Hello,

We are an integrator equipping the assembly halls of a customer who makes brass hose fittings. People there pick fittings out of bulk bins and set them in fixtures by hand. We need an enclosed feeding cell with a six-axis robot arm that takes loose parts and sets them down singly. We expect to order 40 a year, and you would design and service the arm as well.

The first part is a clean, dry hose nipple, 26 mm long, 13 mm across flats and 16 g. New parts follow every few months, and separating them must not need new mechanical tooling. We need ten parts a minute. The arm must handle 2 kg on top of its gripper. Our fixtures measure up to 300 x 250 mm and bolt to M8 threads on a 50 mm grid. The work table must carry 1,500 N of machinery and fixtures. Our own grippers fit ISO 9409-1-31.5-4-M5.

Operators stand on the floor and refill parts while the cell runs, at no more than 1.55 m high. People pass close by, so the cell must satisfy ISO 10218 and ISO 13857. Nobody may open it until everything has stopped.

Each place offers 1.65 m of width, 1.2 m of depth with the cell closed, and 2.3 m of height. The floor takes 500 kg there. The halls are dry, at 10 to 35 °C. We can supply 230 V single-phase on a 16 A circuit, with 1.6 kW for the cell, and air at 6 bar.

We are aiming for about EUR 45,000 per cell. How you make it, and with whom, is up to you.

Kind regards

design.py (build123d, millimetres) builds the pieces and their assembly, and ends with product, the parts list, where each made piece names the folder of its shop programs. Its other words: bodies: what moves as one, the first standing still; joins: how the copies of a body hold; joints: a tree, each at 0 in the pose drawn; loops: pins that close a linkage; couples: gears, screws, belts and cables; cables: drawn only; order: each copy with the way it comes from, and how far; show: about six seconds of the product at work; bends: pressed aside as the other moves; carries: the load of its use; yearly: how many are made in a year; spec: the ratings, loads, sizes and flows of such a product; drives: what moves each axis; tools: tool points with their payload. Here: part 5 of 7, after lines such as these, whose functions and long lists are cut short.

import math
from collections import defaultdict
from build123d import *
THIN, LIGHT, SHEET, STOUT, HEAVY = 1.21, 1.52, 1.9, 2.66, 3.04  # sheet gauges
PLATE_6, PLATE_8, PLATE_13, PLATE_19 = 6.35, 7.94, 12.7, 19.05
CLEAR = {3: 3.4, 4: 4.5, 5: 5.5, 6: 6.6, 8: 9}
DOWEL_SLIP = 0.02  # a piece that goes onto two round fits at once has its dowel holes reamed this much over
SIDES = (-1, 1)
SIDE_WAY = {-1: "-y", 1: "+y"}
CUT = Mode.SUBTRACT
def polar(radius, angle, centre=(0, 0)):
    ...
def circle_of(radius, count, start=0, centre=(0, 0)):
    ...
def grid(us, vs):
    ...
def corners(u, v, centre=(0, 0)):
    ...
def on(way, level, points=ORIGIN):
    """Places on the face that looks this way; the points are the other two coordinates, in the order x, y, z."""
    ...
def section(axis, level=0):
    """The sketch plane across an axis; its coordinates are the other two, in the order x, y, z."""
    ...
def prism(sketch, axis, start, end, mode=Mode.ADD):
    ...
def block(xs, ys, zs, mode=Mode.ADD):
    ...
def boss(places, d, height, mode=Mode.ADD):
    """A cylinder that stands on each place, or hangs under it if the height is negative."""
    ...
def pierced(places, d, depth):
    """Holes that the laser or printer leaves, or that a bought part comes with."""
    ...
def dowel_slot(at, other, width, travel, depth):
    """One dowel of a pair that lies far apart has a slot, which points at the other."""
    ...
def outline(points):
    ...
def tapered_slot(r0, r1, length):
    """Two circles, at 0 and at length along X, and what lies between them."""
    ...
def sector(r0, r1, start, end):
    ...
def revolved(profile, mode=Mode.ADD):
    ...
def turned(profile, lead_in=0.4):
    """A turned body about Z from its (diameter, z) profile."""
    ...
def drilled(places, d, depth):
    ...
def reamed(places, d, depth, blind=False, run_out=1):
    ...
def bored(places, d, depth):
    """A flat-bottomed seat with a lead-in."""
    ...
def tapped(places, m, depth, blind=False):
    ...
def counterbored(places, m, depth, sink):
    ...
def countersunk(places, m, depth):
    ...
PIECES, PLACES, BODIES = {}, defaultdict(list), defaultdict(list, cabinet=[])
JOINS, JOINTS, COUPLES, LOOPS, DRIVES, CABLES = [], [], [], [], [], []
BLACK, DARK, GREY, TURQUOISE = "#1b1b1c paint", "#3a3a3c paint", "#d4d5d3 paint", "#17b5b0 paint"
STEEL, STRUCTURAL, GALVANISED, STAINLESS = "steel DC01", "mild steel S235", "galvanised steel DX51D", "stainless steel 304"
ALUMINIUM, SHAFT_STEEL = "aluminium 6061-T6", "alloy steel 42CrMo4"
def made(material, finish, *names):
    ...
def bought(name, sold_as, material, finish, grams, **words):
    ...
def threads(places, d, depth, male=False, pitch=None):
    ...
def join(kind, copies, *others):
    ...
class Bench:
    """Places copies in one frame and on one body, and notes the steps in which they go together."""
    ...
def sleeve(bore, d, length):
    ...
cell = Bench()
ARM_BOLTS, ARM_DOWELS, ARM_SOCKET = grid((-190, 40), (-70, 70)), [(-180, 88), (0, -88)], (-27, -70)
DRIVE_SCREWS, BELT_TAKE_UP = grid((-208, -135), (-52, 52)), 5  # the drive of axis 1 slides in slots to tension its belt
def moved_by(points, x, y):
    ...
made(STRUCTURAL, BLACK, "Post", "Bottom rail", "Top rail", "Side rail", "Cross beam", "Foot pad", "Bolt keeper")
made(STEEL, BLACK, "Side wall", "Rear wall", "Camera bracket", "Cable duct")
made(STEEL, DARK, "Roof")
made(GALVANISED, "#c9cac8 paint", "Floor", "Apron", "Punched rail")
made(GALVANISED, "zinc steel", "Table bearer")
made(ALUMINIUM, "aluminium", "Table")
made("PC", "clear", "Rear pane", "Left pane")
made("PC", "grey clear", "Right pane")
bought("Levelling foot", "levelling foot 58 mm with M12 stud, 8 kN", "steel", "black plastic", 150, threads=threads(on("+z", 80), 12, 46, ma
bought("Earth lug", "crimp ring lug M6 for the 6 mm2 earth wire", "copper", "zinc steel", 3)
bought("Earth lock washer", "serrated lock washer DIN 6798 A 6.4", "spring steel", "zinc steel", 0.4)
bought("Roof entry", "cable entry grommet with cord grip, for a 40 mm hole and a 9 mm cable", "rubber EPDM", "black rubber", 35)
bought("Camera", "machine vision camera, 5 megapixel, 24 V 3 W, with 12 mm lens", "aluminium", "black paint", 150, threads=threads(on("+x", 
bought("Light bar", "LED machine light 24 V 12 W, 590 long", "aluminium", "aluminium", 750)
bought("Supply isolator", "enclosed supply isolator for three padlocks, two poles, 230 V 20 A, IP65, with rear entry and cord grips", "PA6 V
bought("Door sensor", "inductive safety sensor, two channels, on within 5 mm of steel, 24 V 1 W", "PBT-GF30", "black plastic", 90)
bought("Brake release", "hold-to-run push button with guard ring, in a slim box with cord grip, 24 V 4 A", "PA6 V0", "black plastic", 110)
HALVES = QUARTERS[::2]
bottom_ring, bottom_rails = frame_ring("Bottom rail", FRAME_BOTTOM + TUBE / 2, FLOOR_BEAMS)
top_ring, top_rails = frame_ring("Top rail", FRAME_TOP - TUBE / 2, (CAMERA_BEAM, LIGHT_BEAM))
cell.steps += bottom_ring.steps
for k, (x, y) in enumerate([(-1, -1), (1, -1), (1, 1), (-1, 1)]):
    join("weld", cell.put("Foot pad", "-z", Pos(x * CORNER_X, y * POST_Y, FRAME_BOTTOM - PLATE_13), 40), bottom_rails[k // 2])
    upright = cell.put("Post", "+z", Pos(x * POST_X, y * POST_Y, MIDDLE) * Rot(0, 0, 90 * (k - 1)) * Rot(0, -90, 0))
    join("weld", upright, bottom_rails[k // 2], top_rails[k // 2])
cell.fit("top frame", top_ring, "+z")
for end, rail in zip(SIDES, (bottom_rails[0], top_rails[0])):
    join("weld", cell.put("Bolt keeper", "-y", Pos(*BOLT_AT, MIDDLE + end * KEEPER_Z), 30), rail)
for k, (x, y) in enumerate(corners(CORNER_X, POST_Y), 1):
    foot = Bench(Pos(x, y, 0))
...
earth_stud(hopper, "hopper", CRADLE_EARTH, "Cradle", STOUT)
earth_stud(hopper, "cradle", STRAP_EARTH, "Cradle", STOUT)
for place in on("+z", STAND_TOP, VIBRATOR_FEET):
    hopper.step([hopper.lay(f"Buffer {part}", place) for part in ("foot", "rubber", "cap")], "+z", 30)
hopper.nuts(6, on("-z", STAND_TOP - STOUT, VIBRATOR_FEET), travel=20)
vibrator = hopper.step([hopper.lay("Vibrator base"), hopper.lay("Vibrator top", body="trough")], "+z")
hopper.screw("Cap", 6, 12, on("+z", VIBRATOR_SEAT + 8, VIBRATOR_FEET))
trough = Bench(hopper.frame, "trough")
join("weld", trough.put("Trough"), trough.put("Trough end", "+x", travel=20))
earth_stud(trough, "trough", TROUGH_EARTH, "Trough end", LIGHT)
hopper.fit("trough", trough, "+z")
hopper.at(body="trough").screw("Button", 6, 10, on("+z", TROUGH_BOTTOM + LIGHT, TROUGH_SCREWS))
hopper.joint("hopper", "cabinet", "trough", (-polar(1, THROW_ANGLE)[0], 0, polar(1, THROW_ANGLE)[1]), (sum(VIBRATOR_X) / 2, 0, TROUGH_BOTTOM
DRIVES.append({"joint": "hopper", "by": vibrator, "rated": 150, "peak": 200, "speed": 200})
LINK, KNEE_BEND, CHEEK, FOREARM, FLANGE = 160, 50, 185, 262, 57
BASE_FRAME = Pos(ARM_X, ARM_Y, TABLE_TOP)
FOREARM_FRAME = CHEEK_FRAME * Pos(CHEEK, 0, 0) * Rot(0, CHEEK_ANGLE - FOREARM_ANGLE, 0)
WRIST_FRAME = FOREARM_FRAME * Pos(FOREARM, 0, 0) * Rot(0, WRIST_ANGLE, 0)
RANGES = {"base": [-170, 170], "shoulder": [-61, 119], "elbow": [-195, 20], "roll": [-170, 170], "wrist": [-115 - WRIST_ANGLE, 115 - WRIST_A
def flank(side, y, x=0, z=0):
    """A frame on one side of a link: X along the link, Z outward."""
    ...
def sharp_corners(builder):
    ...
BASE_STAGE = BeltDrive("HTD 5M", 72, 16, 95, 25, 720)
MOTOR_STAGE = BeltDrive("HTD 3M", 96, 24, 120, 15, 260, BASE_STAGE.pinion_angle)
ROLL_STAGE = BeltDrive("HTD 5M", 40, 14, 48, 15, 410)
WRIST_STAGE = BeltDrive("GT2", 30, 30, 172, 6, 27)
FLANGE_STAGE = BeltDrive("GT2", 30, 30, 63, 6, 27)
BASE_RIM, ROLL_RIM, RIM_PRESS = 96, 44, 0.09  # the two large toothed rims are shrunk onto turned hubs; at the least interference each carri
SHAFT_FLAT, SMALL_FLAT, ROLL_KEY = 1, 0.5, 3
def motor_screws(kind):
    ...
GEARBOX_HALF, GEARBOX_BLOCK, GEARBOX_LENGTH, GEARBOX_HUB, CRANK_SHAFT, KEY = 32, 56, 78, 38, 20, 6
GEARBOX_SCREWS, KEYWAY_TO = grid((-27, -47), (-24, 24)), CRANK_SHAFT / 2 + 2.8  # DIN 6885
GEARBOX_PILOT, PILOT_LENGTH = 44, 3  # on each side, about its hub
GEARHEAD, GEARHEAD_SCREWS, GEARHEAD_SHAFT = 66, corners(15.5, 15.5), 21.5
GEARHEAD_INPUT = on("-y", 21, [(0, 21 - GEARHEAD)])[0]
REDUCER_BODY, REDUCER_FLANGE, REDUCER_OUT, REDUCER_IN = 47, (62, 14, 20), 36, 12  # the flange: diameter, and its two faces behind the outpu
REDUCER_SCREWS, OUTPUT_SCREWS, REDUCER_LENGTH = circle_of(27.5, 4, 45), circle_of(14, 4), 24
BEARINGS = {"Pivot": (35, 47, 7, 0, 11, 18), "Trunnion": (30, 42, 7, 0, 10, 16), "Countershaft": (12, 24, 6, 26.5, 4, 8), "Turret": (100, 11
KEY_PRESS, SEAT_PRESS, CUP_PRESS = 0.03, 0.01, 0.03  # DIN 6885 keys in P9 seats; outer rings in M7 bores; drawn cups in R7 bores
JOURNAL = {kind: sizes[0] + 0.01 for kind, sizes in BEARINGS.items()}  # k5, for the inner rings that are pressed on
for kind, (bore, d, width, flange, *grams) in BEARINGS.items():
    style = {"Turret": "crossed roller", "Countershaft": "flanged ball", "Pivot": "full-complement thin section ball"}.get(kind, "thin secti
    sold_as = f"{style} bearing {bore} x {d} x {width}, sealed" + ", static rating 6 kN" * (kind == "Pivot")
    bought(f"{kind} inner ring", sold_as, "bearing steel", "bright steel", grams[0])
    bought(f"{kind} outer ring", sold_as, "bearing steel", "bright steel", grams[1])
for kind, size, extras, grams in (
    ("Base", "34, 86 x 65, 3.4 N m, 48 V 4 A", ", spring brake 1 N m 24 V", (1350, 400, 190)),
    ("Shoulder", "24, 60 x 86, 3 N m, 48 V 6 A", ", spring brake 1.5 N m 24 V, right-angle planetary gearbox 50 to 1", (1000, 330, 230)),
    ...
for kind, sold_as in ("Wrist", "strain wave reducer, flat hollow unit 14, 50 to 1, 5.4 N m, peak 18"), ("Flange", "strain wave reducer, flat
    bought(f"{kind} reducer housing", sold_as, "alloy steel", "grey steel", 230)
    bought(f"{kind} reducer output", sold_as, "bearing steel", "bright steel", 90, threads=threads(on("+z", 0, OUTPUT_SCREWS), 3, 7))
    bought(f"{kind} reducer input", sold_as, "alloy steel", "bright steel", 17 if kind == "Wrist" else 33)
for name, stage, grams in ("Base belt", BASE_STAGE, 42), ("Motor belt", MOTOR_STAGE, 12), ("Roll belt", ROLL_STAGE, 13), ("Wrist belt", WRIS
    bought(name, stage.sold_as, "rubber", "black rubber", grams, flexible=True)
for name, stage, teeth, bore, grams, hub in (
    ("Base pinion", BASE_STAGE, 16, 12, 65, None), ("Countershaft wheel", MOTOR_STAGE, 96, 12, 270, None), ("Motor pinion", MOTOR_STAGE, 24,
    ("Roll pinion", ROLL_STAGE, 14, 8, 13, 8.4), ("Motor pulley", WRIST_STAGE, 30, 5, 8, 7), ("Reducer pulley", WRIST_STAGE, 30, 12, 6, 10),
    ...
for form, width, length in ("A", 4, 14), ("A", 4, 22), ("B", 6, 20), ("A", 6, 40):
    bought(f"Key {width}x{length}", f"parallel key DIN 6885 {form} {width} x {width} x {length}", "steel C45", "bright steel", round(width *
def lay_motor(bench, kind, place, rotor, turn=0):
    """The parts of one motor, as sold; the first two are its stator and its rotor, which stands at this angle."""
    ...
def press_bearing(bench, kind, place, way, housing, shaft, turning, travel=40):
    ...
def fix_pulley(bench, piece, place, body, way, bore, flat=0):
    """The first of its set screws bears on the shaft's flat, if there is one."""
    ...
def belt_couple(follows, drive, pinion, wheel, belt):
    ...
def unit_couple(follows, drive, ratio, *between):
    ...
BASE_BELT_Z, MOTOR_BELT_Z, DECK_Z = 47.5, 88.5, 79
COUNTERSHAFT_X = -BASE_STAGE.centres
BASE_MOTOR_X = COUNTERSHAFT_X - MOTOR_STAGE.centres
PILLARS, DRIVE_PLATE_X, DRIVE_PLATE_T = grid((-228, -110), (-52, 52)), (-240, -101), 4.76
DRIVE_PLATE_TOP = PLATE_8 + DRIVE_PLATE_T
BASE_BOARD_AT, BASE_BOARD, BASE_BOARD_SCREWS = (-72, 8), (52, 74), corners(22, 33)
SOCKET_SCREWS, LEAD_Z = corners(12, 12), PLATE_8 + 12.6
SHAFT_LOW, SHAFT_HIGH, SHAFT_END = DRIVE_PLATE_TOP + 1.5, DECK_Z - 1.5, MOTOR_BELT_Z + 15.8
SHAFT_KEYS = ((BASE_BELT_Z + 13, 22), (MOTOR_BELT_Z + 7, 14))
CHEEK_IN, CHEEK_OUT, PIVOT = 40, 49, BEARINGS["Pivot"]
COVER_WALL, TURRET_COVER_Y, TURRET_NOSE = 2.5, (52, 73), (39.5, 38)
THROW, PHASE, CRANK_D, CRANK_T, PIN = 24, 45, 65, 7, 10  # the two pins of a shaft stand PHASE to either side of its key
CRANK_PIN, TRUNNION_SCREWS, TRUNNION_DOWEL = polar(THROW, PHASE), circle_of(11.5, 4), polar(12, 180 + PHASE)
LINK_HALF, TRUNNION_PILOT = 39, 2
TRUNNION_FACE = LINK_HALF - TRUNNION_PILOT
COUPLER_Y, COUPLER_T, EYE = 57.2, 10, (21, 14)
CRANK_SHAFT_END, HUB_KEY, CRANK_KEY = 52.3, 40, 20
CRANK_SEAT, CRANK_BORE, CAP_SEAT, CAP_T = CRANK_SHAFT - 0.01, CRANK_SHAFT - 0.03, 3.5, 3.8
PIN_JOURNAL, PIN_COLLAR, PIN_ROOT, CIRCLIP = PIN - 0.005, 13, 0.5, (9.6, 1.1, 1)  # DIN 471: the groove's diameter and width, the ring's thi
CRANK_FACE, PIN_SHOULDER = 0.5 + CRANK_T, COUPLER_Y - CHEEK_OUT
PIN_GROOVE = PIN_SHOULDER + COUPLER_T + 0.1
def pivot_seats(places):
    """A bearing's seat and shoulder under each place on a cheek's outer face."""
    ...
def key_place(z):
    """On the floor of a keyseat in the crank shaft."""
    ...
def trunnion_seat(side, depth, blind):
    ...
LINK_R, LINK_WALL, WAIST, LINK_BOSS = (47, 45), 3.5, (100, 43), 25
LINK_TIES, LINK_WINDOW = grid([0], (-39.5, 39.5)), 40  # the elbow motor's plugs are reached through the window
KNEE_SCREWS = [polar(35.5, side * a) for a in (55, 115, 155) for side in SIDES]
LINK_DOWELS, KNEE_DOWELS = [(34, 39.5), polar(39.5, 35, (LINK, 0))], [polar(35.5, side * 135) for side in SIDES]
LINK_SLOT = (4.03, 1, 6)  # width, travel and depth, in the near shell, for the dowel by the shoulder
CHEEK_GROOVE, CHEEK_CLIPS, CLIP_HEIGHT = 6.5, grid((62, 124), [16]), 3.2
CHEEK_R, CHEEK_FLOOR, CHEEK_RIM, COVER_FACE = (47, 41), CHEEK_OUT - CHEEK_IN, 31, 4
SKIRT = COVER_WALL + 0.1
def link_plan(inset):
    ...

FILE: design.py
def link_shell(side):
    way, knee = SIDE_WAY[side], Pos(LINK, 0, 0)
    with BuildPart() as shell:
        prism(link_plan(0), "y", 0, side * CHEEK_IN)
        block((-60, 95), (side * LINK_HALF, side * 50), (-60, 60), CUT)
        prism(link_plan(LINK_WALL), "y", 0, side * GEARBOX_HALF, CUT)
        boss([flank(side, LINK_BOSS)], 38, GEARBOX_HALF - LINK_BOSS)
        prism(sector(30, 60, 112, 248), "y", 0, side * LINK_WINDOW / 2, CUT)
        bored([flank(side, CHEEK_IN, LINK)], GEARBOX_PILOT, CHEEK_IN - GEARBOX_HALF + 0.3)
        with BuildSketch(mode=Mode.PRIVATE) as cable_way:
            with Locations((LINK, 0)):
                SlotArc(Edge.make_three_point_arc(*[polar(37, a - KNEE_BEND) for a in (-34, 0, 34)]), 8)
        prism(cable_way.sketch, "y", side * GEARBOX_HALF, side * CHEEK_IN, CUT)
        trunnion_seat(side, TRUNNION_FACE - LINK_BOSS, False)
        countersunk([knee * at for at in on(way, side * CHEEK_IN, GEARBOX_SCREWS)], 5, CHEEK_IN - GEARBOX_HALF)
        tapped([knee * Rot(0, KNEE_BEND, 0) * at for at in on(way, side * CHEEK_IN, KNEE_SCREWS)], 4, CHEEK_IN - GEARBOX_HALF)
        reamed([knee * Rot(0, KNEE_BEND, 0) * at for at in on(way, side * CHEEK_IN, KNEE_DOWELS)], 4, 5, blind=True)
        by_shoulder, by_knee = on(SIDE_WAY[-side], 0, LINK_DOWELS)
        if side < 0:
            reamed([by_knee], 4, 6, blind=True)
            dowel_slot(by_shoulder, by_knee, *LINK_SLOT)
            counterbored(on(way, -LINK_HALF, LINK_TIES), 4, LINK_HALF, 19)
        else:
            reamed([by_shoulder, by_knee], 4, 5, blind=True)
            tapped(on("-y", 0, LINK_TIES), 4, 11.5, blind=True)
    return shell.part


def make_near_link_shell():
    return link_shell(-1)


def make_far_link_shell():
    return link_shell(1)


def skirt_screws(radii, length, xs, out):
    """Places along both straight edges of a cheek, in the middle of its floor."""
    slope = (radii[0] - radii[1]) / length
    normals = [Vector(slope, side * math.sqrt(1 - slope**2)) for side in SIDES]
    return [Location(Plane(Vector(x, 0, CHEEK_FLOOR / 2) + n * (radii[0] - slope * x - SKIRT + out), z_dir=n)) for x in xs for n in normals]


def tray(radii, length, bosses, rim):
    """A cheek before it is hollowed: a solid as high as its rim, set in for the cover's skirt except round its bosses."""
    with BuildSketch(mode=Mode.PRIVATE) as plan:
        add(tapered_slot(radii[0] - SKIRT, radii[1] - SKIRT, length))
        for end in bosses:
            with Locations((end * length, 0)):
                Circle(radii[end])
        fillet(sharp_corners(plan), 8)
    prism(plan.sketch, "z", 0, rim)


def oval_cover(radii, length, rim, skirt_x, screws):
    with BuildPart() as cover:
        prism(tapered_slot(*radii, length), "z", 1, rim + COVER_FACE)
        fillet(cover.edges().group_by(Axis.Z)[-1], 2)
        prism(tapered_slot(radii[0] - COVER_WALL, radii[1] - COVER_WALL, length), "z", 0, rim, CUT)
        block((-60, skirt_x[0]), (-60, 60), (0, rim), CUT)
        block((skirt_x[1], length + 60), (-60, 60), (0, rim), CUT)
        pierced(skirt_screws(radii, length, screws, SKIRT), CLEAR[3], SKIRT)
    return cover.part


CHEEK_COVER_SCREWS = (52, 132)


def make_arm_cheek():
    with BuildPart() as cheek:
        tray(CHEEK_R, CHEEK, [1], CHEEK_RIM)
        prism(tapered_slot(CHEEK_R[0] - 5.7, CHEEK_R[1] - 5.7, CHEEK), "z", CHEEK_FLOOR, CHEEK_RIM, CUT)
        pivot_seats(on("+z", CHEEK_FLOOR, [(0, 0), (CHEEK, 0)]))
        with BuildSketch() as cable_way:
            with Locations((CHEEK / 2, 0)):
                Rectangle(CHEEK - 24, 46)
            with Locations((0, 0), (CHEEK, 0)):
                Circle(27, mode=CUT)
            fillet(sharp_corners(cable_way), 3.5)
        extrude(amount=CHEEK_GROOVE, mode=CUT)
        reamed(on("+z", CHEEK_FLOOR, KNEE_DOWELS), 4 + DOWEL_SLIP, CHEEK_FLOOR)
        countersunk(on("+z", CHEEK_FLOOR, KNEE_SCREWS), 4, CHEEK_FLOOR)
        tapped(skirt_screws(CHEEK_R, CHEEK, CHEEK_COVER_SCREWS, 0), 3, 6.5, blind=True)
    return cheek.part


def make_cable_clip():
    with BuildPart() as clip:
        block((-8, 8), (-5, 5), (0, 0.7))
        block((-4, 4), (-3.8, 3.8), (0, 2 * CLIP_HEIGHT))
        pierced(on("+x", 4, [(0, CLIP_HEIGHT)]), 5, 8)
    return clip.part


def make_arm_cover():
    return oval_cover(CHEEK_R, CHEEK, CHEEK_RIM, (-59, CHEEK - 20), CHEEK_COVER_SCREWS)


# ---------------------------------------------------------------- arm: elbow and forearm
ELBOW_X, ELBOW_R, ELBOW_BOTTOM, ELBOW_TAIL = (-27, 36), 48, -72.5, -122.5
# The cable lies in the near flank as a loose coil, 285 long: 1.5 turns as it stands, 1.45 along the wall at +20, and 2.05 on the hub at -195.
# Its oval chamber is walled off from the roll belt, and a tube leads it out past the belt
CABLE_CHAMBER, CHAMBER_X, CHAMBER_HUB, CABLE_COIL = (59, 75, 13), 4.2, 39, range(-54, 415, 36)  # wide, high and deep
CABLE_TUBE, CABLE_TUBE_X, CABLE_EXIT = (6, 8), (-50, -22), (-30.5, 26.5)
ROLL_Z, ROLL_SPACER = -ROLL_STAGE.centres, 20
ROLL_PLATE_X = ELBOW_X[0] - ROLL_SPACER
ROLL_PLATE_SCREWS, ELBOW_COVER_SCREWS = grid((-29, 29), [-54]), grid((-30, 30), [39])
ROLL_STOP_GAP = 0.7  # the lug passes this far in front of the gearhead's face
ROLL_PULLEY, ROLL_COLLAR, ROLL_PULLEY_SCREWS, CABLE_BUSH = ROLL_SPACER - ROLL_STOP_GAP, 2.5 - ROLL_STOP_GAP, circle_of(13.75, 4, 45), 18
ROLL_STOP_R, ROLL_LUG, ROLL_LUG_R = 25, 3.8, (27.5, 30)  # a lug on the pulley meets a finger of the motor's plate
NECK_BORE, NECK_D, NECK_PILOT, NECK_SCREWS = 20, (64, 68), 34, corners(17, 17)
FORK_X, FORK_HALF, FORK_R, FORK_SLOT, FORK_RIM = (84, 142), 35, 40, (92, 22.5), 36
FORK_CENTRE = 127
FORK = FOREARM - FORK_CENTRE
FORK_SCREWS, FORK_LID_SCREWS, FORK_COVER_SCREWS = grid((-9, 7), (-28, 28)), grid([0], (-30, 30)), (38, 98)
WRIST_MOTOR_X, WRIST_MOTOR_SEAT, WRIST_MOTOR_WALL, WRIST_BELT_Y = FORK - WRIST_STAGE.centres, 13, 4, 61


def make_elbow_block():
    (back, front), low = ELBOW_X, polar(ELBOW_R, -55)
    nose = math.sqrt(ELBOW_R**2 - front**2)
    with BuildPart() as elbow:
        with BuildSketch(mode=Mode.PRIVATE) as plan:
            with BuildLine():
                Polyline(low, (-16, ELBOW_BOTTOM), (back, ELBOW_BOTTOM), (back, ELBOW_R), (0, ELBOW_R))
                RadiusArc((0, ELBOW_R), (front, nose), ELBOW_R)
                Line((front, nose), (front, -nose))
                RadiusArc((front, -nose), low, ELBOW_R)
            make_face()
        prism(plan.sketch, "y", -LINK_HALF, LINK_HALF)
        boss(on("+x", back), PIVOT[1] - 3.6, front - back, CUT)
        bored(on("+x", front) + on("-x", back), PIVOT[1] - SEAT_PRESS, PIVOT[2])
        with BuildSketch(Plane(flank(-1, LINK_HALF))):
            with Locations((CHAMBER_X, 0)):
                SlotOverall(CABLE_CHAMBER[1], CABLE_CHAMBER[0], rotation=90)
            Circle(CHAMBER_HUB / 2, mode=CUT)
        extrude(amount=-CABLE_CHAMBER[2], mode=CUT)
        drilled(on("-x", back, [CABLE_EXIT]), CABLE_TUBE[1] + 0.1, 13)
        for side in SIDES:
            trunnion_seat(side, 11, True)
        tapped(on("-x", back, ROLL_PLATE_SCREWS + ELBOW_COVER_SCREWS), 4, 9.5, blind=True)
    return elbow.part


def make_elbow_cover():
    def shell(inset, mode):
        tail, low, high = ELBOW_TAIL + inset, ELBOW_BOTTOM + inset, ELBOW_R - inset
        plan = outline([(ELBOW_X[0], low), (ELBOW_X[0], high), (tail + 12, high), (tail, high - 12), (tail, low + 5.5 - 0.6 * inset), (tail + 5.5 - 0.6 * inset, low)])
        body = Solid.extrude(section("y", inset - LINK_HALF) * plan, (0, 2 * (LINK_HALF - inset), 0))
        add(body.fillet(4.5 - inset, [e for e in body.edges() if e.center().X < ELBOW_X[0] - 1 and abs(e.center().Y) > 1]), mode=mode)

    with BuildPart() as cover:
        shell(0, Mode.ADD)
        shell(COVER_WALL, CUT)
        boss(on("-x", ELBOW_X[0], ELBOW_COVER_SCREWS), 14, 86)
        boss(on("-x", ELBOW_X[0] - 6, ELBOW_COVER_SCREWS), 9, 100, CUT)
        pierced(on("+x", ELBOW_X[0], ELBOW_COVER_SCREWS), CLEAR[4], 6.2)
    return cover.part


def make_cable_tube():
    return sleeve(*CABLE_TUBE, CABLE_TUBE_X[1] - CABLE_TUBE_X[0])


def make_roll_plate():
    with BuildPart() as plate:
        with BuildSketch():
            with Locations((0, ROLL_Z + 1)):
                RectangleRounded(70, 43, 4)
            Circle(ROLL_LUG_R[1] + 1.5, mode=CUT)
            with Locations((0, -ROLL_LUG_R[0])):
                Rectangle(ROLL_LUG, 8, align=(Align.CENTER, Align.MAX))
            with Locations((0, ROLL_Z)):
                Circle(11.2, mode=CUT)
            with Locations(*ROLL_PLATE_SCREWS):
                SlotCenterToCenter(2, CLEAR[4], rotation=90, mode=CUT)
        extrude(amount=-HEAVY)
        pierced(on("+z", 0, moved_by(GEARHEAD_SCREWS, 0, ROLL_Z)), CLEAR[3], HEAVY)
    return plate.part


def make_roll_spacer():
    return sleeve(4.3, 8, ROLL_SPACER)


def make_neck():
    back, front = ELBOW_X
    with BuildPart() as neck:
        turned([(NECK_BORE, back), (JOURNAL["Pivot"], back), (JOURNAL["Pivot"], front), (37.6, front), (37.6, front + 1), (NECK_D[0], front + 1), (NECK_D[0], 68), (NECK_D[1], FORK_X[0] - 3), (NECK_D[1], FORK_X[0]),
                (NECK_PILOT, FORK_X[0]), (NECK_PILOT, FORK_X[0] + 3), (29, FORK_X[0] + 3), (NECK_BORE, 70)])
        tapped(on("-z", back, ROLL_PULLEY_SCREWS), 4, 10, blind=True)
        tapped(on("+z", FORK_X[0], NECK_SCREWS), 5, 10, blind=True)
    return neck.part


def make_roll_pulley():
    seat, face = ROLL_RIM + RIM_PRESS, ROLL_COLLAR + ROLL_STAGE.width + 1
    with BuildPart() as pulley:
        turned([(CABLE_BUSH, 0), (50, 0), (50, ROLL_COLLAR), (seat, ROLL_COLLAR), (seat, face), (37.6, face), (37.6, ROLL_PULLEY), (CABLE_BUSH, ROLL_PULLEY)])
        drilled(on("-z", 0, ROLL_PULLEY_SCREWS), CLEAR[4], ROLL_PULLEY)
    return pulley.part


def make_roll_stop():
    with BuildPart() as stop:
        with BuildSketch():
            Circle(ROLL_STOP_R)
            Rectangle(ROLL_LUG_R[1], ROLL_LUG, align=(Align.MAX, Align.CENTER))
            Circle(CABLE_BUSH / 2 + 0.2, mode=CUT)
        extrude(amount=-HEAVY)
        pierced(on("+z", 0, ROLL_PULLEY_SCREWS), CLEAR[4], HEAVY)
    return stop.part


def make_cable_bush():
    with BuildPart() as bush:
        turned([(16, 0), (CABLE_BUSH - 0.05, 0), (CABLE_BUSH - 0.05, 15), (16, 15)], 0.3)
    return bush.part


def make_fork_hub():
    high = FORK_R - SKIRT
    with BuildPart() as hub:
        with BuildSketch(mode=Mode.PRIVATE) as plan:
            with BuildLine():
                Polyline((108, -high), (FORK_X[1], -high), (FORK_X[1], high), (108, high))
                TangentArc((108, high), (FORK_X[0], NECK_D[0] / 2), tangent=(-1, 0))
                Line((FORK_X[0], NECK_D[0] / 2), (FORK_X[0], -NECK_D[0] / 2))
                TangentArc((108, -high), (FORK_X[0], -NECK_D[0] / 2), tangent=(-1, 0))
            make_face()
            with Locations((FORK_SLOT[0] + 40, 0)):
                Rectangle(80, 2 * FORK_SLOT[1], mode=CUT)
        prism(plan.sketch, "y", -FORK_HALF, FORK_HALF)
        bored(on("-x", FORK_X[0]), NECK_PILOT + 0.04, FORK_SLOT[0] - FORK_X[0] + 0.3)
        drilled(on("-x", FORK_X[0], NECK_SCREWS), CLEAR[5], FORK_SLOT[0] - FORK_X[0])
        tapped([at for side in SIDES for at in on(SIDE_WAY[side], side * FORK_HALF, moved_by(FORK_SCREWS, FORK_CENTRE, 0))], 4, 9.5, blind=True)
        tapped(on("+x", FORK_X[1], FORK_LID_SCREWS), 3, 6, blind=True)
    return hub.part


def make_fork_lid():
    with BuildPart() as lid:
        with BuildSketch():
            RectangleRounded(2 * FORK_HALF - 1, 2 * (FORK_R - SKIRT), 2)
        extrude(amount=LIGHT)
        pierced(on("+z", LIGHT, FORK_LID_SCREWS), CLEAR[3], LIGHT)
    return lid.part


def fork_tray(floor):
    tray((FORK_R, FORK_R), FORK, [0, 1], FORK_RIM)
    prism(tapered_slot(FORK_R - 6, FORK_R - 6, FORK), "z", floor, FORK_RIM, CUT)
    drilled(on("+z", floor, FORK_SCREWS), CLEAR[4], floor)
    tapped(skirt_screws((FORK_R, FORK_R), FORK, FORK_COVER_SCREWS, 0), 3, 6.5, blind=True)


def make_bearing_cheek():
    _, d, width = BEARINGS["Trunnion"][:3]
    with BuildPart() as cheek:
        fork_tray(CHEEK_FLOOR)
        bored(on("-z", 0, [(FORK, 0)]), d - SEAT_PRESS, width)
        boss(on("+z", 0, [(FORK, 0)]), d - 3.6, CHEEK_FLOOR, CUT)
        with BuildSketch():
            with Locations((-4, 0)):
                SlotOverall(46, 26)
        extrude(amount=CHEEK_FLOOR, mode=CUT)
    return cheek.part


def make_drive_cheek():
    top = WRIST_MOTOR_SEAT + WRIST_MOTOR_WALL
    with BuildPart() as cheek:
        fork_tray(top)
        with BuildSketch(mode=Mode.PRIVATE) as well:
            add(tapered_slot(FORK_R - 6, FORK_R - 6, FORK))
            with Locations((-20, 0)):
                Rectangle(80, 100, mode=CUT)
            fillet(sharp_corners(well), 7)
        prism(well.sketch, "z", CHEEK_FLOOR, top, CUT)
        with BuildSketch():
            with Locations((WRIST_MOTOR_X, 0)):
                RectangleRounded(46, 44, 5)
        extrude(amount=WRIST_MOTOR_SEAT, mode=CUT)
        boss(on("+z", 0, [(WRIST_MOTOR_X, 0)]), 24, top, CUT)
        bored(on("+z", CHEEK_FLOOR, [(FORK, 0)]), REDUCER_BODY + 0.04, CHEEK_FLOOR + 0.3)
        drilled(on("+z", top, moved_by(motor_screws("Wrist"), WRIST_MOTOR_X, 0)), 4, WRIST_MOTOR_WALL)
        tapped(on("+z", CHEEK_FLOOR, moved_by(REDUCER_SCREWS, FORK, 0)), 3, CHEEK_FLOOR)
    return cheek.part


def make_fork_cover():
    return oval_cover((FORK_R, FORK_R), FORK, FORK_RIM, (20, FORK - 20), FORK_COVER_SCREWS)


# ---------------------------------------------------------------- arm: wrist, flange and gripper
# The wrist's X runs toward the flange, and its Z toward the motor.
WRIST_X, WRIST_HALF, WRIST_Z, WRIST_POCKET, WRIST_FLOOR = 27, 31, (-32, 59), 19, 18
WRIST_PLATE, WRIST_CAP_TOP = -WRIST_X - PLATE_6, -106
FLANGE_MOTOR_Z, FLANGE_BELT_X = FLANGE_STAGE.centres, -20
WRIST_PLATE_SCREWS, WRIST_CAP_X = grid((-24, 24), (-24, 8)), -WRIST_X - PLATE_6 / 2
WRIST_PORT, WRIST_TRUNNION_SCREWS, WRIST_DRIVE_SCREWS = 35, circle_of(21, 4, 45), turned_by(OUTPUT_SCREWS, 45)
WRIST_CABLE_WAY, WRIST_CABLE_HOLE = (-24, -2), 7  # from the trunnion to the cap the cable runs inside the near wall, shut off from belt and pulleys
OUTPUT_X = WRIST_X + REDUCER_FLANGE[2]
TOOL_BOARD, TOOL_SPACER, TOOL_BOARD_SCREWS = (54, 28), 24, grid((-22.5, 22.5), [-3])
TOOL_BOARD_SEAT = on("-x", WRIST_PLATE, [(0, -13)])[0]  # its plugs face the cap, and lie open when that is off
TOOL_PLUGS, PLUG = {"arm": (-13, 8), "motor": (13, 8), "gripper": (0, -1)}, {"arm": 10, "motor": 10, "gripper": 7}  # places, and the headers' heights
TOOL_D, TOOL_RECESS, TOOL_SCREWS, TOOL_DOWEL = 40, 20, circle_of(15.75, 4, 45), [(15.75, 0)]  # ISO 9409-1-31.5-4-M5
ADAPTER_T, GRIPPER, GRIPPER_GUIDE, GRIPPER_SCREWS = 6, (76, 36, 72), 10, [(31, 12), (-31, -12)]
GUIDE_TUBE, GUIDE_BORE = (-30, FLANGE + ADAPTER_T + 2), 6.1  # it keeps the gripper's lead off the reducer's fast input
SLIP_RING, SLIP_RING_FLANGE, SLIP_RING_SCREWS = (12.5, 13.5), (24, 2), grid((-9, 9), [0])  # the tube turns its rotor, so the gripper's lead never twists
JAW, JAW_STROKE, FINGER_SCREWS, FINGER, FINGER_FOOT = (9, 27), 8, grid([23], (-3.6, 3.6)), 38, 6
JAW_FACE = GRIPPER[2] + 2
PAD = (14, 11, 1)  # nitrile, friction 0.6: two jaws of 100 N hold 120 N


def make_wrist_body():
    with BuildPart() as body:
        with BuildSketch(section("x", -WRIST_X)):
            with Locations((0, sum(WRIST_Z) / 2)):
                RectangleRounded(2 * WRIST_HALF, WRIST_Z[1] - WRIST_Z[0], 4)
        extrude(amount=2 * WRIST_X)
        prism(outline([(-4, WRIST_Z[1]), (WRIST_X, WRIST_Z[1]), (WRIST_X, 34)]), "y", -40, 40, CUT)
        for reach, radius, floor in (54, 5.5, -7), (WRIST_POCKET, 6.5, WRIST_FLOOR):
            with BuildSketch(section("x", -WRIST_X)):
                with Locations((0, (reach - WRIST_POCKET) / 2)):
                    RectangleRounded(2 * WRIST_POCKET, reach + WRIST_POCKET, radius)
            extrude(amount=WRIST_X + floor, mode=CUT)
        bored(on("+x", WRIST_X), REDUCER_BODY + 0.04, REDUCER_LENGTH - REDUCER_FLANGE[2] + 0.5)
        boss(on("+x", WRIST_X), 26, -12, CUT)
        bored([flank(-1, WRIST_HALF)], WRIST_PORT + 0.04, 14)
        bored([flank(1, WRIST_HALF)], REDUCER_OUT + 0.04, 1)
        drilled(on("+y", WRIST_HALF - 1, WRIST_DRIVE_SCREWS), CLEAR[3], WRIST_HALF - 1 - WRIST_POCKET + 1)
        drilled(on("-x", -WRIST_X, [WRIST_CABLE_WAY]), WRIST_CABLE_HOLE, 11)
        tapped(on("-y", -WRIST_HALF, WRIST_TRUNNION_SCREWS) + on("+x", WRIST_X, REDUCER_SCREWS) + on("-x", -WRIST_X, WRIST_PLATE_SCREWS), 3, 6, blind=True)
    return body.part


def make_wrist_trunnion():
    bore, width = JOURNAL["Trunnion"], BEARINGS["Trunnion"][2]
    seat = FORK_HALF - WRIST_HALF
    with BuildPart() as trunnion:
        turned([(CABLE_BUSH, -2), (WRIST_PORT, -2), (WRIST_PORT, 0), (50, 0), (50, seat - 0.8), (33, seat - 0.8), (33, seat), (bore, seat), (bore, seat + width), (CABLE_BUSH, seat + width)])
        countersunk(on("+z", seat - 0.8, WRIST_TRUNNION_SCREWS), 3, seat - 0.8)
    return trunnion.part


def cap_screws(out):
    flanks = [flank(side, WRIST_HALF - SKIRT + out, WRIST_CAP_X, FLANGE_MOTOR_Z) for side in SIDES]
    return flanks + on("-z", WRIST_Z[0] + SKIRT - out, grid([WRIST_CAP_X], (-12, 12)))


def make_wrist_plate():
    with BuildPart() as plate:
        with BuildSketch(section("x", WRIST_PLATE)):
            with Locations((0, sum(WRIST_Z) / 2)):
                RectangleRounded(2 * (WRIST_HALF - SKIRT), WRIST_Z[1] - WRIST_Z[0] - 2 * SKIRT, 3)
            with Locations((0, -13.5)):
                RectangleRounded(32, 11, 4, mode=CUT)
            with Locations((-WRIST_HALF, WRIST_CABLE_WAY[1])):
                SlotCenterToCenter(2 * (WRIST_HALF + WRIST_CABLE_WAY[0]), WRIST_CABLE_HOLE + 1, mode=CUT)
            with Locations((0, FLANGE_MOTOR_Z)):
                Circle(12, mode=CUT)
        extrude(amount=PLATE_6)
        drilled(on("+x", -WRIST_X, moved_by(motor_screws("Flange"), 0, FLANGE_MOTOR_Z)), CLEAR[3], PLATE_6)
        drilled(on("-x", WRIST_PLATE, WRIST_PLATE_SCREWS), 4, PLATE_6)  # the plate shifts on these screws to tension the belt
        drilled(on("-x", WRIST_PLATE), 8, PLATE_6)
        tapped([TOOL_BOARD_SEAT * at for at in on("+z", 0, TOOL_BOARD_SCREWS)] + on("-x", WRIST_PLATE, SLIP_RING_SCREWS), 3, PLATE_6)
        tapped(cap_screws(0), 3, 6.5, blind=True)
    return plate.part


def make_wrist_cap():
    def shell(inset, mode):
        top, low, high = WRIST_CAP_TOP + inset, WRIST_Z[0] + inset, WRIST_Z[1] - inset
        plan = outline([(-WRIST_X, low), (-WRIST_X, high), (top + 7 - 0.4 * inset, high), (top, high - 14 + 0.7 * inset), (top, low + 6), (top + 6, low)])
        body = Solid.extrude(section("y", inset - WRIST_HALF) * plan, (0, 2 * (WRIST_HALF - inset), 0))
        add(body.fillet(4 - inset, [e for e in body.edges() if e.center().X < -WRIST_X - 1 and abs(e.center().Y) > 1]), mode=mode)

    with BuildPart() as cap:
        shell(0, Mode.ADD)
        shell(COVER_WALL, CUT)
        pierced(cap_screws(SKIRT), CLEAR[3], SKIRT)
    return cap.part


def make_tool_board():
    with BuildPart() as board:
        with BuildSketch():
            Rectangle(*TOOL_BOARD)
        extrude(amount=1.6)
        pierced(on("+z", 1.6, TOOL_BOARD_SCREWS), 3.2, 1.6)
    return board.part


def make_tool_spacer():
    return sleeve(3.2, 6, TOOL_SPACER)


def make_tool_flange():
    face = FLANGE - OUTPUT_X
    with BuildPart() as flange:
        turned([(GUIDE_BORE, -1.5), (13.97, -1.5), (13.97, 0), (TOOL_D, 0), (TOOL_D, face), (TOOL_RECESS, face), (TOOL_RECESS, face - 4), (GUIDE_BORE, face - 4)])
        counterbored(on("+z", face, OUTPUT_SCREWS[1:]), 3, face, 3.4)
        tapped(on("+z", face, TOOL_SCREWS), 5, face)
        reamed(on("+z", face, TOOL_DOWEL), 5, face)
    return flange.part


def make_guide_tube():
    return sleeve(4, 6, GUIDE_TUBE[1] - GUIDE_TUBE[0])


def make_slip_ring_stator():
    (d, length), (across, thick) = SLIP_RING, SLIP_RING_FLANGE
    with BuildPart() as stator:
        with BuildSketch():
            SlotOverall(across, d + 1)
        extrude(amount=thick)
        boss(on("+z", 0), d, length)
        revolved([(0, 0), (4.2, 0), (4.2, 1), (7.1, 1), (7.1, length - 2), (0, length - 2)], CUT)
        pierced(on("+z", thick, SLIP_RING_SCREWS), CLEAR[3], thick)
    return stator.part


def make_slip_ring_rotor():
    with BuildPart() as rotor:
        revolved([(0, -9), (3.2, -9), (4.08, -8), (4.08, 1.05), (7, 1.05), (7, SLIP_RING[1] - 2.05), (0, SLIP_RING[1] - 2.05)])
    return rotor.part


def make_gripper_adapter():
    with BuildPart() as adapter:
        with BuildSketch():
            RectangleRounded(GRIPPER[0], TOOL_D, 4)
        extrude(amount=ADAPTER_T)
        boss(on("-z", 0), TOOL_RECESS - 0.03, 3)
        drilled(on("+z", ADAPTER_T), 9, ADAPTER_T + 3)
        countersunk(on("+z", ADAPTER_T, TOOL_SCREWS), 5, ADAPTER_T)
        reamed(on("+z", ADAPTER_T, TOOL_DOWEL), 5 + DOWEL_SLIP, ADAPTER_T)
        tapped(on("+z", ADAPTER_T, GRIPPER_SCREWS), 4, ADAPTER_T)
    return adapter.part


def make_gripper_body():
    with BuildPart() as body:
        with BuildSketch():
            RectangleRounded(*GRIPPER[:2], 3)
        extrude(amount=GRIPPER[2] - GRIPPER_GUIDE)
        boss(on("-x", -GRIPPER[0] / 2, [(0, 30)]), 9, 7)
        pierced(on("-z", 0), 9, 6)
        pierced(on("+z", GRIPPER[2], GRIPPER_SCREWS), CLEAR[4], GRIPPER[2])
    return body.part


def make_gripper_guide():
    low, high = GRIPPER[2] - GRIPPER_GUIDE, GRIPPER[2]
    with BuildPart() as guide:
        with BuildSketch(section("z", low)):
            RectangleRounded(*GRIPPER[:2], 3)
        extrude(amount=GRIPPER_GUIDE)
        block((-JAW[1], JAW[1]), (-7.05, 7.05), (low + 1, high), CUT)
        block((-JAW[1], JAW[1]), (-9.05, 9.05), (low + 3.95, low + 7.05), CUT)
        pierced(on("+z", high, GRIPPER_SCREWS), CLEAR[4], GRIPPER_GUIDE)
        pierced(on("+z", high, GRIPPER_SCREWS), 7.6, 7)
    return guide.part


def make_gripper_jaw():
    low = GRIPPER[2] - GRIPPER_GUIDE
    with BuildPart() as jaw:
        block(JAW, (-7, 7), (low + 4, JAW_FACE))
        block(JAW, (-9, 9), (low + 4, low + 7))
        block((-18, JAW[1]), (0.5, 5), (low + 1.1, low + 3.4))
        block(JAW, (0.5, 5), (low + 3, low + 5))
        pierced(on("+z", JAW_FACE, FINGER_SCREWS), 3, 6)
    return jaw.part


def make_finger():
    with BuildPart() as finger:
        with BuildSketch(mode=Mode.PRIVATE) as plan:
            Polygon((JAW[0] + 2, 0), (JAW[1], 0), (JAW[1], FINGER_FOOT), (16.5, FINGER_FOOT), (16.5, 28), (13.5, FINGER), (JAW[0] + PAD[2], FINGER), (JAW[0] + PAD[2], FINGER - PAD[1]), (JAW[0] + 2, 22), align=None)
            fillet([v for v in vertices() if (v.X, v.Y) in ((16.5, FINGER_FOOT), (JAW[0] + 2, 22))], 3.4)
        prism(plan.sketch, "y", -7, 7)
        drilled(on("-z", 0, FINGER_SCREWS), CLEAR[3], FINGER_FOOT)
    return finger.part


def make_finger_pad():
    with BuildPart() as pad:
        with BuildSketch():
            RectangleRounded(*PAD[:2], 1)
        extrude(amount=PAD[2])
    return pad.part


SATIN_BLACK = "#2a2a2c paint"
made("aluminium A356", "#29292b paint", "Arm base")
made(STRUCTURAL, "#29292b paint", "Foot plate", "Drive plate")
made(STEEL, "#29292b paint", "Base hatch")
made("rubber NBR", "white rubber", "Finger pad")
made(ALUMINIUM, "aluminium", "Pillar", "Deck", "Base pulley", "Roll pulley", "Turret floor", "Wrist trunnion", "Wrist plate", "Gripper adapter", "Finger")
made(ALUMINIUM, SATIN_BLACK, "Clamp ring", "Turret hub", "Near turret cheek", "Far turret cheek", "Near link shell", "Far link shell", "Arm cheek", "Elbow block", "Neck", "Fork hub", "Fork lid",
     "Bearing cheek", "Drive cheek", "Wrist body")
made("aluminium 7075-T6", "aluminium", "Shoulder coupler", "Elbow coupler")
made(SHAFT_STEEL, "grey steel", "Countershaft", "Crank shaft", "Shaft cap", "Tool flange")
made("bearing steel 100Cr6", "grey steel", "Crank disc", "Trunnion disc")
made(STAINLESS, "stainless steel", "Roll plate", "Roll stop")
made("PA12", TURQUOISE, "Near turret cover", "Far turret cover", "Arm cover", "Fork cover")
made("PA12", SATIN_BLACK, "Elbow cover", "Wrist cap")
made("FR4", "green plastic", "Base board", "Tool board")
bought("Needle bearing", "full-complement drawn cup needle bearing HN1010, 10 x 14 x 10, static rating 11 kN", "bearing steel", "bright steel", 4.6)
bought("Pin circlip", "shaft circlip DIN 471 10 x 1, groove 9.6 x 1.1", "spring steel", "blackened steel", 0.4, flexible=True)
bought("Stop sleeve", "steel spacer sleeve 5.3 x 10 x 10", "steel", "blackened steel", 4.4)
bought("Tool spacer", "spacer sleeve 3.2 x 6 x 24", "aluminium", "aluminium", 1.3)
bought("Cable clip", "low self-adhesive cable clip for 5 mm", "PA6", "black plastic", 0.4)
bought("Wheel washer", "large washer 4.3 x 20 x 1.5", "steel", "zinc steel", 3.5)
bought("Cable bush", "plain plastic bush 16 x 18 x 15", "PA6", "white plastic", 0.9)
bought("Guide tube", "rigid nylon tube 6 x 4, cut to length", "PA6", "white plastic", 1.7)
bought("Cable tube", "rigid nylon tube 8 x 6, cut to length", "PA6", "white plastic", 0.7)
SLIP_RING_NAME = "capsule slip ring 12.5 mm with flange, 6 gold rings of 2 A, for 24 V and CAN, 300 rpm"
bought("Slip ring stator", SLIP_RING_NAME, "PBT-GF30", "black plastic", 5)
bought("Slip ring rotor", SLIP_RING_NAME, "PBT-GF30", "black plastic", 1)

PIECES["Arm washer"] = {"bought": "ISO7089 M8"}
bought("Board spacer", "spacer sleeve 3.2 x 6 x 6", "PA6", "white plastic", 0.15)
bought("Roll spacer", "spacer sleeve 4.3 x 8 x 20", "aluminium", "aluminium", 2)
bought("Arm socket", "keyed circular flange socket with angled back shell, 6 poles and earth, 60 V 25 A", "zinc", "nickel", 85)
GRIPPER_NAME = "electric parallel gripper, servo motor with rack and pinion, stroke 8 a jaw, 100 N, 24 V 1.5 A"
bought("Gripper body", GRIPPER_NAME, "aluminium", "#c9cdd6 paint", 380)
bought("Gripper guide", GRIPPER_NAME, "steel", "#3d4a5c paint", 120)
bought("Gripper jaw", GRIPPER_NAME, "steel", "bright steel", 22, threads=threads(on("+z", JAW_FACE, FINGER_SCREWS), 3, 6))


# ---------------------------------------------------------------- arm: assembly, from the base out
# Rated torque is at most what the motor gives at the axis's top speed, peak at most 85% of its holding torque, each times ratio and efficiency:
#   axis      ratio  efficiency  rpm   motor there  at the axis  slowly
#   base      18     0.92        450   2.2 N m      36 N m       48 N m; the drive limits it to 41, which is 716 N in the last belt
#   shoulder  50     0.88        1000  1.6          70           112; the drive limits it to 90, which is 3.8 kN in one coupler
#   elbow     40     0.88        1200  0.85         30           48
#   roll      34.3   0.8         1710  0.25         6.9          9.8
#   wrist     50     0.7         2500  0.18         6.3          16
#   flange    30     0.75        2250  0.19         4.3          8
def drive(joint, motor, rated, peak, speed, **words):
    DRIVES.append({"joint": joint, "by": motor[:2], "rated": rated, "peak": peak, "speed": speed, **words})


def build_foot():
    foot = Bench(BASE_FRAME)
    foot.put("Foot plate")
    foot.put("Arm socket", "+z", Pos(*ARM_SOCKET, PLATE_8), 40)
    foot.screw("Cap", 3, 8, on("+z", PLATE_8 + 3, moved_by(SOCKET_SCREWS, *ARM_SOCKET)))
    foot.each("Board spacer", on("+z", PLATE_8, moved_by(BASE_BOARD_SCREWS, *BASE_BOARD_AT)), 20)
    foot.put("Base board", "+z", Pos(*BASE_BOARD_AT, PLATE_8 + 6), 40)
    foot.screw("Cap", 3, 14, on("+z", PLATE_8 + 7.6, moved_by(BASE_BOARD_SCREWS, *BASE_BOARD_AT)))
    foot.fit("belt deck", build_belt_deck(), "+z", 60)
    foot.screw("Button", 6, 12, on("-z", 0, DRIVE_SCREWS))
    return foot


def build_belt_deck():
    deck = Bench(BASE_FRAME)
    deck.put("Drive plate", at=Pos(0, 0, PLATE_8))
    deck.each("Pillar", on("+z", DRIVE_PLATE_TOP, PILLARS), 90)
    deck.screw("Sunk", 6, 16, on("-z", PLATE_8, PILLARS))
    shaft = deck.within(Pos(COUNTERSHAFT_X, 0, 0) * Rot(0, 0, 180 + BASE_STAGE.pinion_angle), "countershaft")
    press_bearing(deck, "Countershaft", Pos(COUNTERSHAFT_X, 0, SHAFT_LOW - 6), "+z", "Drive plate-1", "Countershaft-1", shaft.body)
    shaft.put("Countershaft", "+z")
    keys = [Location(Plane((3.5, 0, z), x_dir=(0, 0, 1), z_dir=(1, 0, 0))) for z, _ in SHAFT_KEYS]
    join("press", shaft.put("Key 4x22", "+x", keys[0], 10), "Countershaft-1")
    pinion = shaft.put("Base pinion", "+z", Pos(0, 0, BASE_BELT_Z + 26) * Rot(180, 0, 0))
    belt = deck.put("Base belt", at=Pos(0, 0, BASE_BELT_Z) * Rot(0, 0, 180), in_place="threaded")
    belt_couple("countershaft", "base", pinion, "Base pulley rim-1", belt)
    top = Bench(BASE_FRAME)
    top.put("Deck", at=Pos(0, 0, DECK_Z))
    press_bearing(top, "Countershaft", Pos(COUNTERSHAFT_X, 0, SHAFT_HIGH + 6) * Rot(180, 0, 0), "-z", "Deck-1", "Countershaft-1", shaft.body)
    motor = top.step(lay_motor(top, "Base", Pos(BASE_MOTOR_X, 0, DECK_Z), "base rotor", 180 + MOTOR_STAGE.pinion_angle), "-z", 60)
    top.screw("Button", 5, 12, on("+z", DECK_Z + PLATE_6, moved_by(motor_screws("Base"), BASE_MOTOR_X, 0)))
    motor_pinion = fix_pulley(top, "Motor pinion", Pos(BASE_MOTOR_X, 0, MOTOR_BELT_Z + 16) * Rot(0, 0, 180 + MOTOR_STAGE.pinion_angle) * Rot(180, 0, 0), "base rotor", "-z", 14, SHAFT_FLAT)
    deck.fit("base motor", top, "+z")
    deck.screw("Sunk", 6, 16, on("+z", DECK_Z + PLATE_6, PILLARS))
    join("press", shaft.put("Key 4x14", "+x", keys[1], 10), "Countershaft-1")
    wheel = shaft.put("Countershaft wheel", "+z", Pos(0, 0, MOTOR_BELT_Z), 40)
    shaft.put("Wheel washer", "+z", Pos(0, 0, MOTOR_BELT_Z + 16), 20)
    shaft.screw("Button", 4, 10, on("+z", MOTOR_BELT_Z + 17.5))
    belt_couple("base rotor", "countershaft", motor_pinion, wheel, deck.put("Motor belt", at=Pos(COUNTERSHAFT_X, 0, MOTOR_BELT_Z) * Rot(0, 0, 180), in_place="threaded"))
    shaft.joint("countershaft", "cabinet", "countershaft", "+z", (0, 0, BASE_BELT_Z))
    drive("base", motor, 28, 41, 150, brake=True)
    return deck


def put_gear_motor(bench, kind, place, crank, way, travel):
    """The gear motor of the shoulder or the elbow; its hub stands as the crank's frame does."""
    motor = lay_motor(bench, kind, place * on("+x", -GEARBOX_LENGTH)[0], kind.lower() + " rotor")
    hub = crank.lay(f"{kind} gearbox hub")
    bench.step(motor + [bench.lay(f"{kind} gearbox", place), hub], way, travel)
    return motor, hub


def fit_linkage(name, carrier, crank, moved, cheeks, coupler_piece, housing):
    """Crank shaft, two cranks, two trunnions and two couplers between a gearbox and the link that it swings."""
    shaft = Bench(crank.frame * flank(1, 0), crank.body)
    spindle = shaft.put("Crank shaft")
    join("press", shaft.put("Key 6x40", "+x", key_place(0), 12), spindle)
    crank.fit(name + " crank shaft", shaft, "+y", 120)
    crank.joint(crank.body, carrier.body, crank.body, "+y")
    for side in SIDES:
        way, pins = SIDE_WAY[side], []
        for turning, piece in (crank, "Crank disc"), (moved, "Trunnion disc"):
            seat = turning.within(flank(side, CHEEK_OUT))
            ring = press_bearing(seat.at(body=carrier.body), "Pivot", Pos(0, 0, -PIVOT[2]), "+z", cheeks[side], None, turning.body)
            if turning is moved:
                join("press", seat.dowel(4, 10, on("+z", TRUNNION_FACE - CHEEK_OUT - 5, [TRUNNION_DOWEL])), housing[side])
                wheel = seat.put(piece, "+z", travel=50)
                seat.screw("Cap", 6, 22, on("+z", 1, TRUNNION_SCREWS))
            else:
                keys = seat.step([seat.lay("Key 6x20", turn * key_place(CRANK_SHAFT_END - CRANK_KEY / 2 - CHEEK_OUT)) for turn in HALVES], "+z", 30)
                wheel = seat.put(piece, "+z", travel=50)
                join("press", [*keys, wheel], spindle)
                seat.put("Shaft cap", "+z", Pos(0, 0, CAP_SEAT), 30)
                seat.screw("Sunk", 5, 14, on("+z", CAP_SEAT + CAP_T))
            join("press", ring, wheel)
            pins.append((seat.within(Pos(CRANK_PIN)), wheel))
        start, end = [seat.frame * Pos(0, 0, PIN_SHOULDER) for seat, _ in pins]
        rod = Bench(Location(Plane(start.position, x_dir=end.position - start.position, z_dir=crank.way(way))), f"{name} {'near' if side < 0 else 'far'} coupler")
        length = (end.position - start.position).length
        bar = rod.put(coupler_piece)
        join("press", rod.each("Needle bearing", on("+z", 0, [(0, 0), (length, 0)]), 14), bar)
        crank.fit(rod.body, rod, way, 40)
        for seat, pin in pins:
            join("snap", seat.put("Pin circlip", "+z", Pos(0, 0, PIN_GROOVE + CIRCLIP[1] - CIRCLIP[2]) * Rot(0, 0, PHASE - 90), 10), pin)
        rod.joint(rod.body, crank.body, rod.body, (0, 0, side), (0, 0, COUPLER_T / 2))
        LOOPS.append({"between": [rod.body, moved.body], "at": rod.point(length, 0, COUPLER_T / 2), "axis": crank.way("+y")})

def build_hand():
    """Fork, wrist and gripper, as far as they go on before the neck is in the elbow."""
    fork, wrist = Bench(FOREARM_FRAME, "forearm"), Bench(WRIST_FRAME, "wrist")
    wrist.steps = fork.steps
    fork.put("Neck", at=on("+x", 0)[0])
    fork.put("Fork hub", "+x", travel=40)
    fork.screw("Cap", 5, 16, on("+x", FORK_SLOT[0], NECK_SCREWS))
    far = Bench(FOREARM_FRAME * flank(1, FORK_HALF, FORK_CENTRE), "forearm")
    far.put("Drive cheek")
    belt_seat = Pos(FORK, 0, WRIST_BELT_Y - FORK_HALF) * Rot(0, 0, 180)
    stepper = Bench(far.frame, "forearm")
    motor = stepper.step(lay_motor(stepper, "Wrist", Pos(WRIST_MOTOR_X, 0, WRIST_MOTOR_SEAT), "wrist rotor", 180 + WRIST_STAGE.pinion_angle))
    pinion = fix_pulley(stepper, "Motor pulley", belt_seat * Pos(WRIST_STAGE.centres, 0, 0) * Rot(0, 0, WRIST_STAGE.pinion_angle), "wrist rotor", "+z", 5, SMALL_FLAT)
    far.fit("wrist motor", stepper, "-z", 60)
    far.screw("Button", 3, 8, on("+z", WRIST_MOTOR_SEAT + WRIST_MOTOR_WALL, moved_by(motor_screws("Wrist"), WRIST_MOTOR_X, 0)))
    unit = Bench(far.frame, "forearm")
    face = Pos(FORK, 0, CHEEK_FLOOR - REDUCER_FLANGE[1]) * Rot(180, 0, 0)
    output = Location(Plane((WRIST_FRAME * flank(1, WRIST_HALF - 1)).position, x_dir=wrist.way("+x"), z_dir=wrist.way("-y"))) * Rot(0, 0, 45)
    parts = unit.step([unit.lay("Wrist reducer housing", face), cell.lay("Wrist reducer output", output, "wrist"), unit.lay("Wrist reducer input", face * Rot(0, 0, 180), "wrist input")])
    wheel = fix_pulley(unit, "Reducer pulley", belt_seat, "wrist input", "+z", 12, SMALL_FLAT)
    far.fit("wrist reducer", unit, "+z", 60)
    far.screw("Cap", 3, 12, on("+z", CHEEK_FLOOR + 6, moved_by(REDUCER_SCREWS, FORK, 0)))
    belt_couple("wrist rotor", "wrist input", pinion, wheel, far.put("Wrist belt", at=belt_seat, in_place="threaded"))
    unit_couple("wrist input", "wrist", -50, parts[2], parts[1])
    fork.joint("wrist input", "forearm", "wrist input", "+y", (FOREARM, 50, 0))
    fork.fit("drive cheek", far, "+y", 90)
    fork.within(flank(1, FORK_HALF, FORK_CENTRE)).screw("Cap", 4, 25, on("+z", WRIST_MOTOR_SEAT + WRIST_MOTOR_WALL, FORK_SCREWS))
    fork.put("Fork lid", "+x", on("+x", FORK_X[1])[0], 30)
    fork.screw("Button", 3, 6, on("+x", FORK_X[1] + LIGHT, FORK_LID_SCREWS))
    wrist.put("Wrist body", "-y", travel=80)
    wrist.screw("Cap", 3, 16, on("-y", WRIST_POCKET, WRIST_DRIVE_SCREWS))
    trunnion = wrist.within(flank(-1, WRIST_HALF))
    trunnion.put("Wrist trunnion", "+z", travel=20)
    trunnion.screw("Sunk", 3, 8, on("+z", FORK_HALF - WRIST_HALF - 0.8, WRIST_TRUNNION_SCREWS))
    join("glue", trunnion.put("Cable bush", "+z", Pos(0, 0, -3), 20), "Wrist trunnion-1")
    near = fork.within(flank(-1, FORK_HALF, FORK_CENTRE))
    press_bearing(near, "Trunnion", Pos(FORK, 0, 0), "+z", "Bearing cheek-1", "Wrist trunnion-1", "wrist")
    near.put("Bearing cheek", "+z", travel=40)
    near.screw("Cap", 4, 16, on("+z", CHEEK_FLOOR, FORK_SCREWS))
    wrist.joint("wrist", "forearm", "wrist", "+y", range=RANGES["wrist"])
    drive("wrist", motor, 5.4, 14, 300, brake=True)

    axial = lambda x, z=0: Location(Plane((x, 0, z), x_dir=(0, 0, 1), z_dir=(1, 0, 0)))
    unit = Bench(WRIST_FRAME, "wrist")
    parts = unit.step([unit.lay(f"Flange reducer {part}", axial(OUTPUT_X), body) for part, body in (("housing", "wrist"), ("output", "flange"), ("input", "flange input"))])
    wheel = fix_pulley(unit, "Reducer pulley", axial(FLANGE_BELT_X), "flange input", "-z", 12, SMALL_FLAT)
    wrist.fit("flange reducer", unit, "+x", 90)
    wrist.screw("Cap", 3, 10, on("+x", WRIST_X + 6, REDUCER_SCREWS))
    stepper = Bench(WRIST_FRAME, "wrist")
    stepper.put("Wrist plate")
    motor = stepper.step(lay_motor(stepper, "Flange", axial(WRIST_PLATE, FLANGE_MOTOR_Z), "flange rotor", FLANGE_STAGE.pinion_angle), "-x", 40)
    stepper.screw("Button", 3, 10, on("+x", -WRIST_X, moved_by(motor_screws("Flange"), 0, FLANGE_MOTOR_Z)))
    pinion = fix_pulley(stepper, "Motor pulley", axial(FLANGE_BELT_X, FLANGE_MOTOR_Z) * Rot(0, 0, FLANGE_STAGE.pinion_angle), "flange rotor", "+z", 5, SMALL_FLAT)
    # The belt hangs on the motor's pulley and slides onto the reducer's, which has no flanges; it is guided through the plate's window
    belt_couple("flange rotor", "flange input", pinion, wheel, stepper.put("Flange belt", at=axial(FLANGE_BELT_X), in_place="threaded"))
    wrist.fit("flange motor", stepper, "-x", 30)
    wrist.screw("Button", 3, 10, on("-x", WRIST_PLATE, WRIST_PLATE_SCREWS))
    unit_couple("flange input", "flange", -30, parts[2], parts[1])
    wrist.joint("flange input", "wrist", "flange input", "+x", (WRIST_X, 0, 0))
    wrist.joint("flange", "wrist", "flange", "+x", (OUTPUT_X - 6, 0, 0), range=RANGES["flange"])
    drive("flange", motor, 4, 8, 450, brake=True)
    ring = wrist.within(on("-x", WRIST_PLATE)[0])
    _, rotor = ring.step([ring.lay("Slip ring stator"), ring.lay("Slip ring rotor", body="flange")], "+z", 20)
    ring.screw("Cap", 3, 8, on("+z", SLIP_RING_FLANGE[1], SLIP_RING_SCREWS))
    board = wrist.within(TOOL_BOARD_SEAT)
    board.each("Tool spacer", on("+z", 0, TOOL_BOARD_SCREWS), 30)
    board.put("Tool board", "+z", Pos(0, 0, TOOL_SPACER), 40)
    board.screw("Cap", 3, 30, on("+z", TOOL_SPACER + 1.6, TOOL_BOARD_SCREWS))

    tool = wrist.within(axial(FLANGE), "flange")
    tool.put("Tool flange", "+z", Pos(0, 0, OUTPUT_X - FLANGE), 30)
    tool.screw("Cap", 3, 12, on("+z", -3.4, OUTPUT_SCREWS[1:]))
    join("glue", tool.put("Guide tube", "+z", Pos(0, 0, GUIDE_TUBE[0] - FLANGE), 100), "Tool flange-1")
    join("press", rotor, "Guide tube-1")
    join("press", tool.dowel(5, 10, on("+z", -5, TOOL_DOWEL)), "Tool flange-1")
    tool.put("Gripper adapter", "+z", travel=30)
    tool.screw("Sunk", 5, 14, on("+z", ADAPTER_T, TOOL_SCREWS))
    hand = tool.within(Pos(0, 0, ADAPTER_T))
    jaws = [hand.within(turn, name) for turn, name in zip(HALVES, ("jaw", "second jaw"))]
    gripper = hand.step([hand.lay("Gripper guide"), *[jaw.lay("Gripper jaw") for jaw in jaws], hand.lay("Gripper body")], "+z", 40)
    hand.screw("Cap", 4, 70, on("+z", GRIPPER[2] - 7, GRIPPER_SCREWS))
    for jaw in jaws:
        finger = Bench(jaw.frame * Pos(0, 0, JAW_FACE), jaw.body)
        join("glue", finger.put("Finger"), finger.put("Finger pad", "-x", on("-x", JAW[0] + PAD[2], [(0, FINGER - PAD[1] / 2)])[0], 10))
        jaw.fit(jaw.body + " finger", finger, "+z", 30)
        jaw.screw("Cap", 3, 10, on("+z", JAW_FACE + FINGER_FOOT, FINGER_SCREWS))
        jaw.joint(jaw.body, "flange", jaw.body, "-x", (sum(JAW) / 2, 0, GRIPPER[2] - 4), "slide", range=[0, JAW_STROKE])
    unit_couple("second jaw", "jaw", 1, gripper[2], gripper[1])
    drive("jaw", gripper, 100, 100, 50)
    # The slip ring's lead goes through the guide tube with bare crimp contacts, which then click into the gripper's plug; the cap closes over the plugs last
    wrist.put("Wrist cap", "-x", travel=90)
    wrist.screw("Button", 3, 8, cap_screws(SKIRT), dark=True)
    for side in SIDES:
        cover = fork.within(flank(side, FORK_HALF, FORK_CENTRE))
        cover.put("Fork cover", "+z", travel=50)
        cover.screw("Button", 3, 8, skirt_screws((FORK_R, FORK_R), FORK, FORK_COVER_SCREWS, SKIRT), dark=True)
    return fork


def build_elbow():
    elbow = Bench(FOREARM_FRAME, "elbow")
    back, front = ELBOW_X
    elbow.put("Elbow block")
    join("glue", elbow.put("Cable tube", "-x", on("+x", CABLE_TUBE_X[0], [CABLE_EXIT])[0], 20), "Elbow block-1")
    press_bearing(elbow, "Pivot", on("+x", front - PIVOT[2])[0], "+x", "Elbow block-1", "Neck-1", "forearm")
    press_bearing(elbow, "Pivot", on("+x", back)[0], "-x", "Elbow block-1", "Neck-1", "forearm")
    elbow.fit("forearm", build_hand(), "+x", 80)
    roll = elbow.within(Location(Plane((back - ROLL_PULLEY, 0, 0), x_dir=(0, 0, -1), z_dir=(1, 0, 0))), "forearm")
    belt_seat = Location(Plane((back - ROLL_PULLEY + ROLL_COLLAR, 0, 0), x_dir=(0, 0, -1), z_dir=(1, 0, 0)))
    pulley = Bench(roll.frame, roll.body)
    hub, wheel = pulley.put("Roll pulley"), pulley.put("Roll pulley rim", "+z", Pos(0, 0, ROLL_COLLAR), 25)
    join("press", wheel, hub)
    join("glue", pulley.put("Cable bush", "-z", Pos(0, 0, -4), 20), hub)
    roll.fit("roll pulley", pulley, "-z", 30)
    roll.put("Roll stop", "-z", travel=20)
    roll.screw("Cap", 4, 30, on("-z", -HEAVY, ROLL_PULLEY_SCREWS))
    stepper = Bench(FOREARM_FRAME, "elbow")
    stepper.put("Roll plate", at=on("+x", ROLL_PLATE_X)[0])
    face = on("+x", ROLL_PLATE_X - HEAVY, [(0, ROLL_Z)])[0]
    motor = lay_motor(stepper, "Roll", face * GEARHEAD_INPUT, "roll rotor")
    pinion_seat = belt_seat * Pos(ROLL_STAGE.centres, 0, 0) * Rot(0, 0, ROLL_STAGE.pinion_angle)
    shaft = stepper.lay("Roll gearhead shaft", Location(face.position, pinion_seat.orientation), "roll pinion")
    stepper.step(motor + [stepper.lay("Roll gearhead", face), shaft], "-x", 30)
    stepper.screw("Button", 3, 8, on("+x", ROLL_PLATE_X, moved_by(GEARHEAD_SCREWS, 0, ROLL_Z)))
    pinion = fix_pulley(stepper, "Roll pinion", pinion_seat, "roll pinion", "+z", 8)
    elbow.each("Roll spacer", on("-x", back, ROLL_PLATE_SCREWS), 20)
    elbow.fit("roll motor", stepper, "-x", 40)
    belt_couple("roll pinion", "roll", pinion, wheel, elbow.put("Roll belt", at=belt_seat, in_place="threaded"))
    elbow.screw("Cap", 4, 30, on("-x", ROLL_PLATE_X - HEAVY, ROLL_PLATE_SCREWS))
    elbow.put("Elbow cover", "-x", travel=110)
    elbow.screw("Cap", 4, 12, on("-x", back - 6, ELBOW_COVER_SCREWS))
    unit_couple("roll rotor", "roll pinion", 12, motor[1], shaft)
    elbow.within(face).joint("roll pinion", "elbow", "roll pinion", "+z")
    elbow.joint("roll", "elbow", "forearm", "+x", (6, 0, 0), range=RANGES["roll"])
    drive("roll", motor, 6, 9, 300, brake=True)
    return elbow
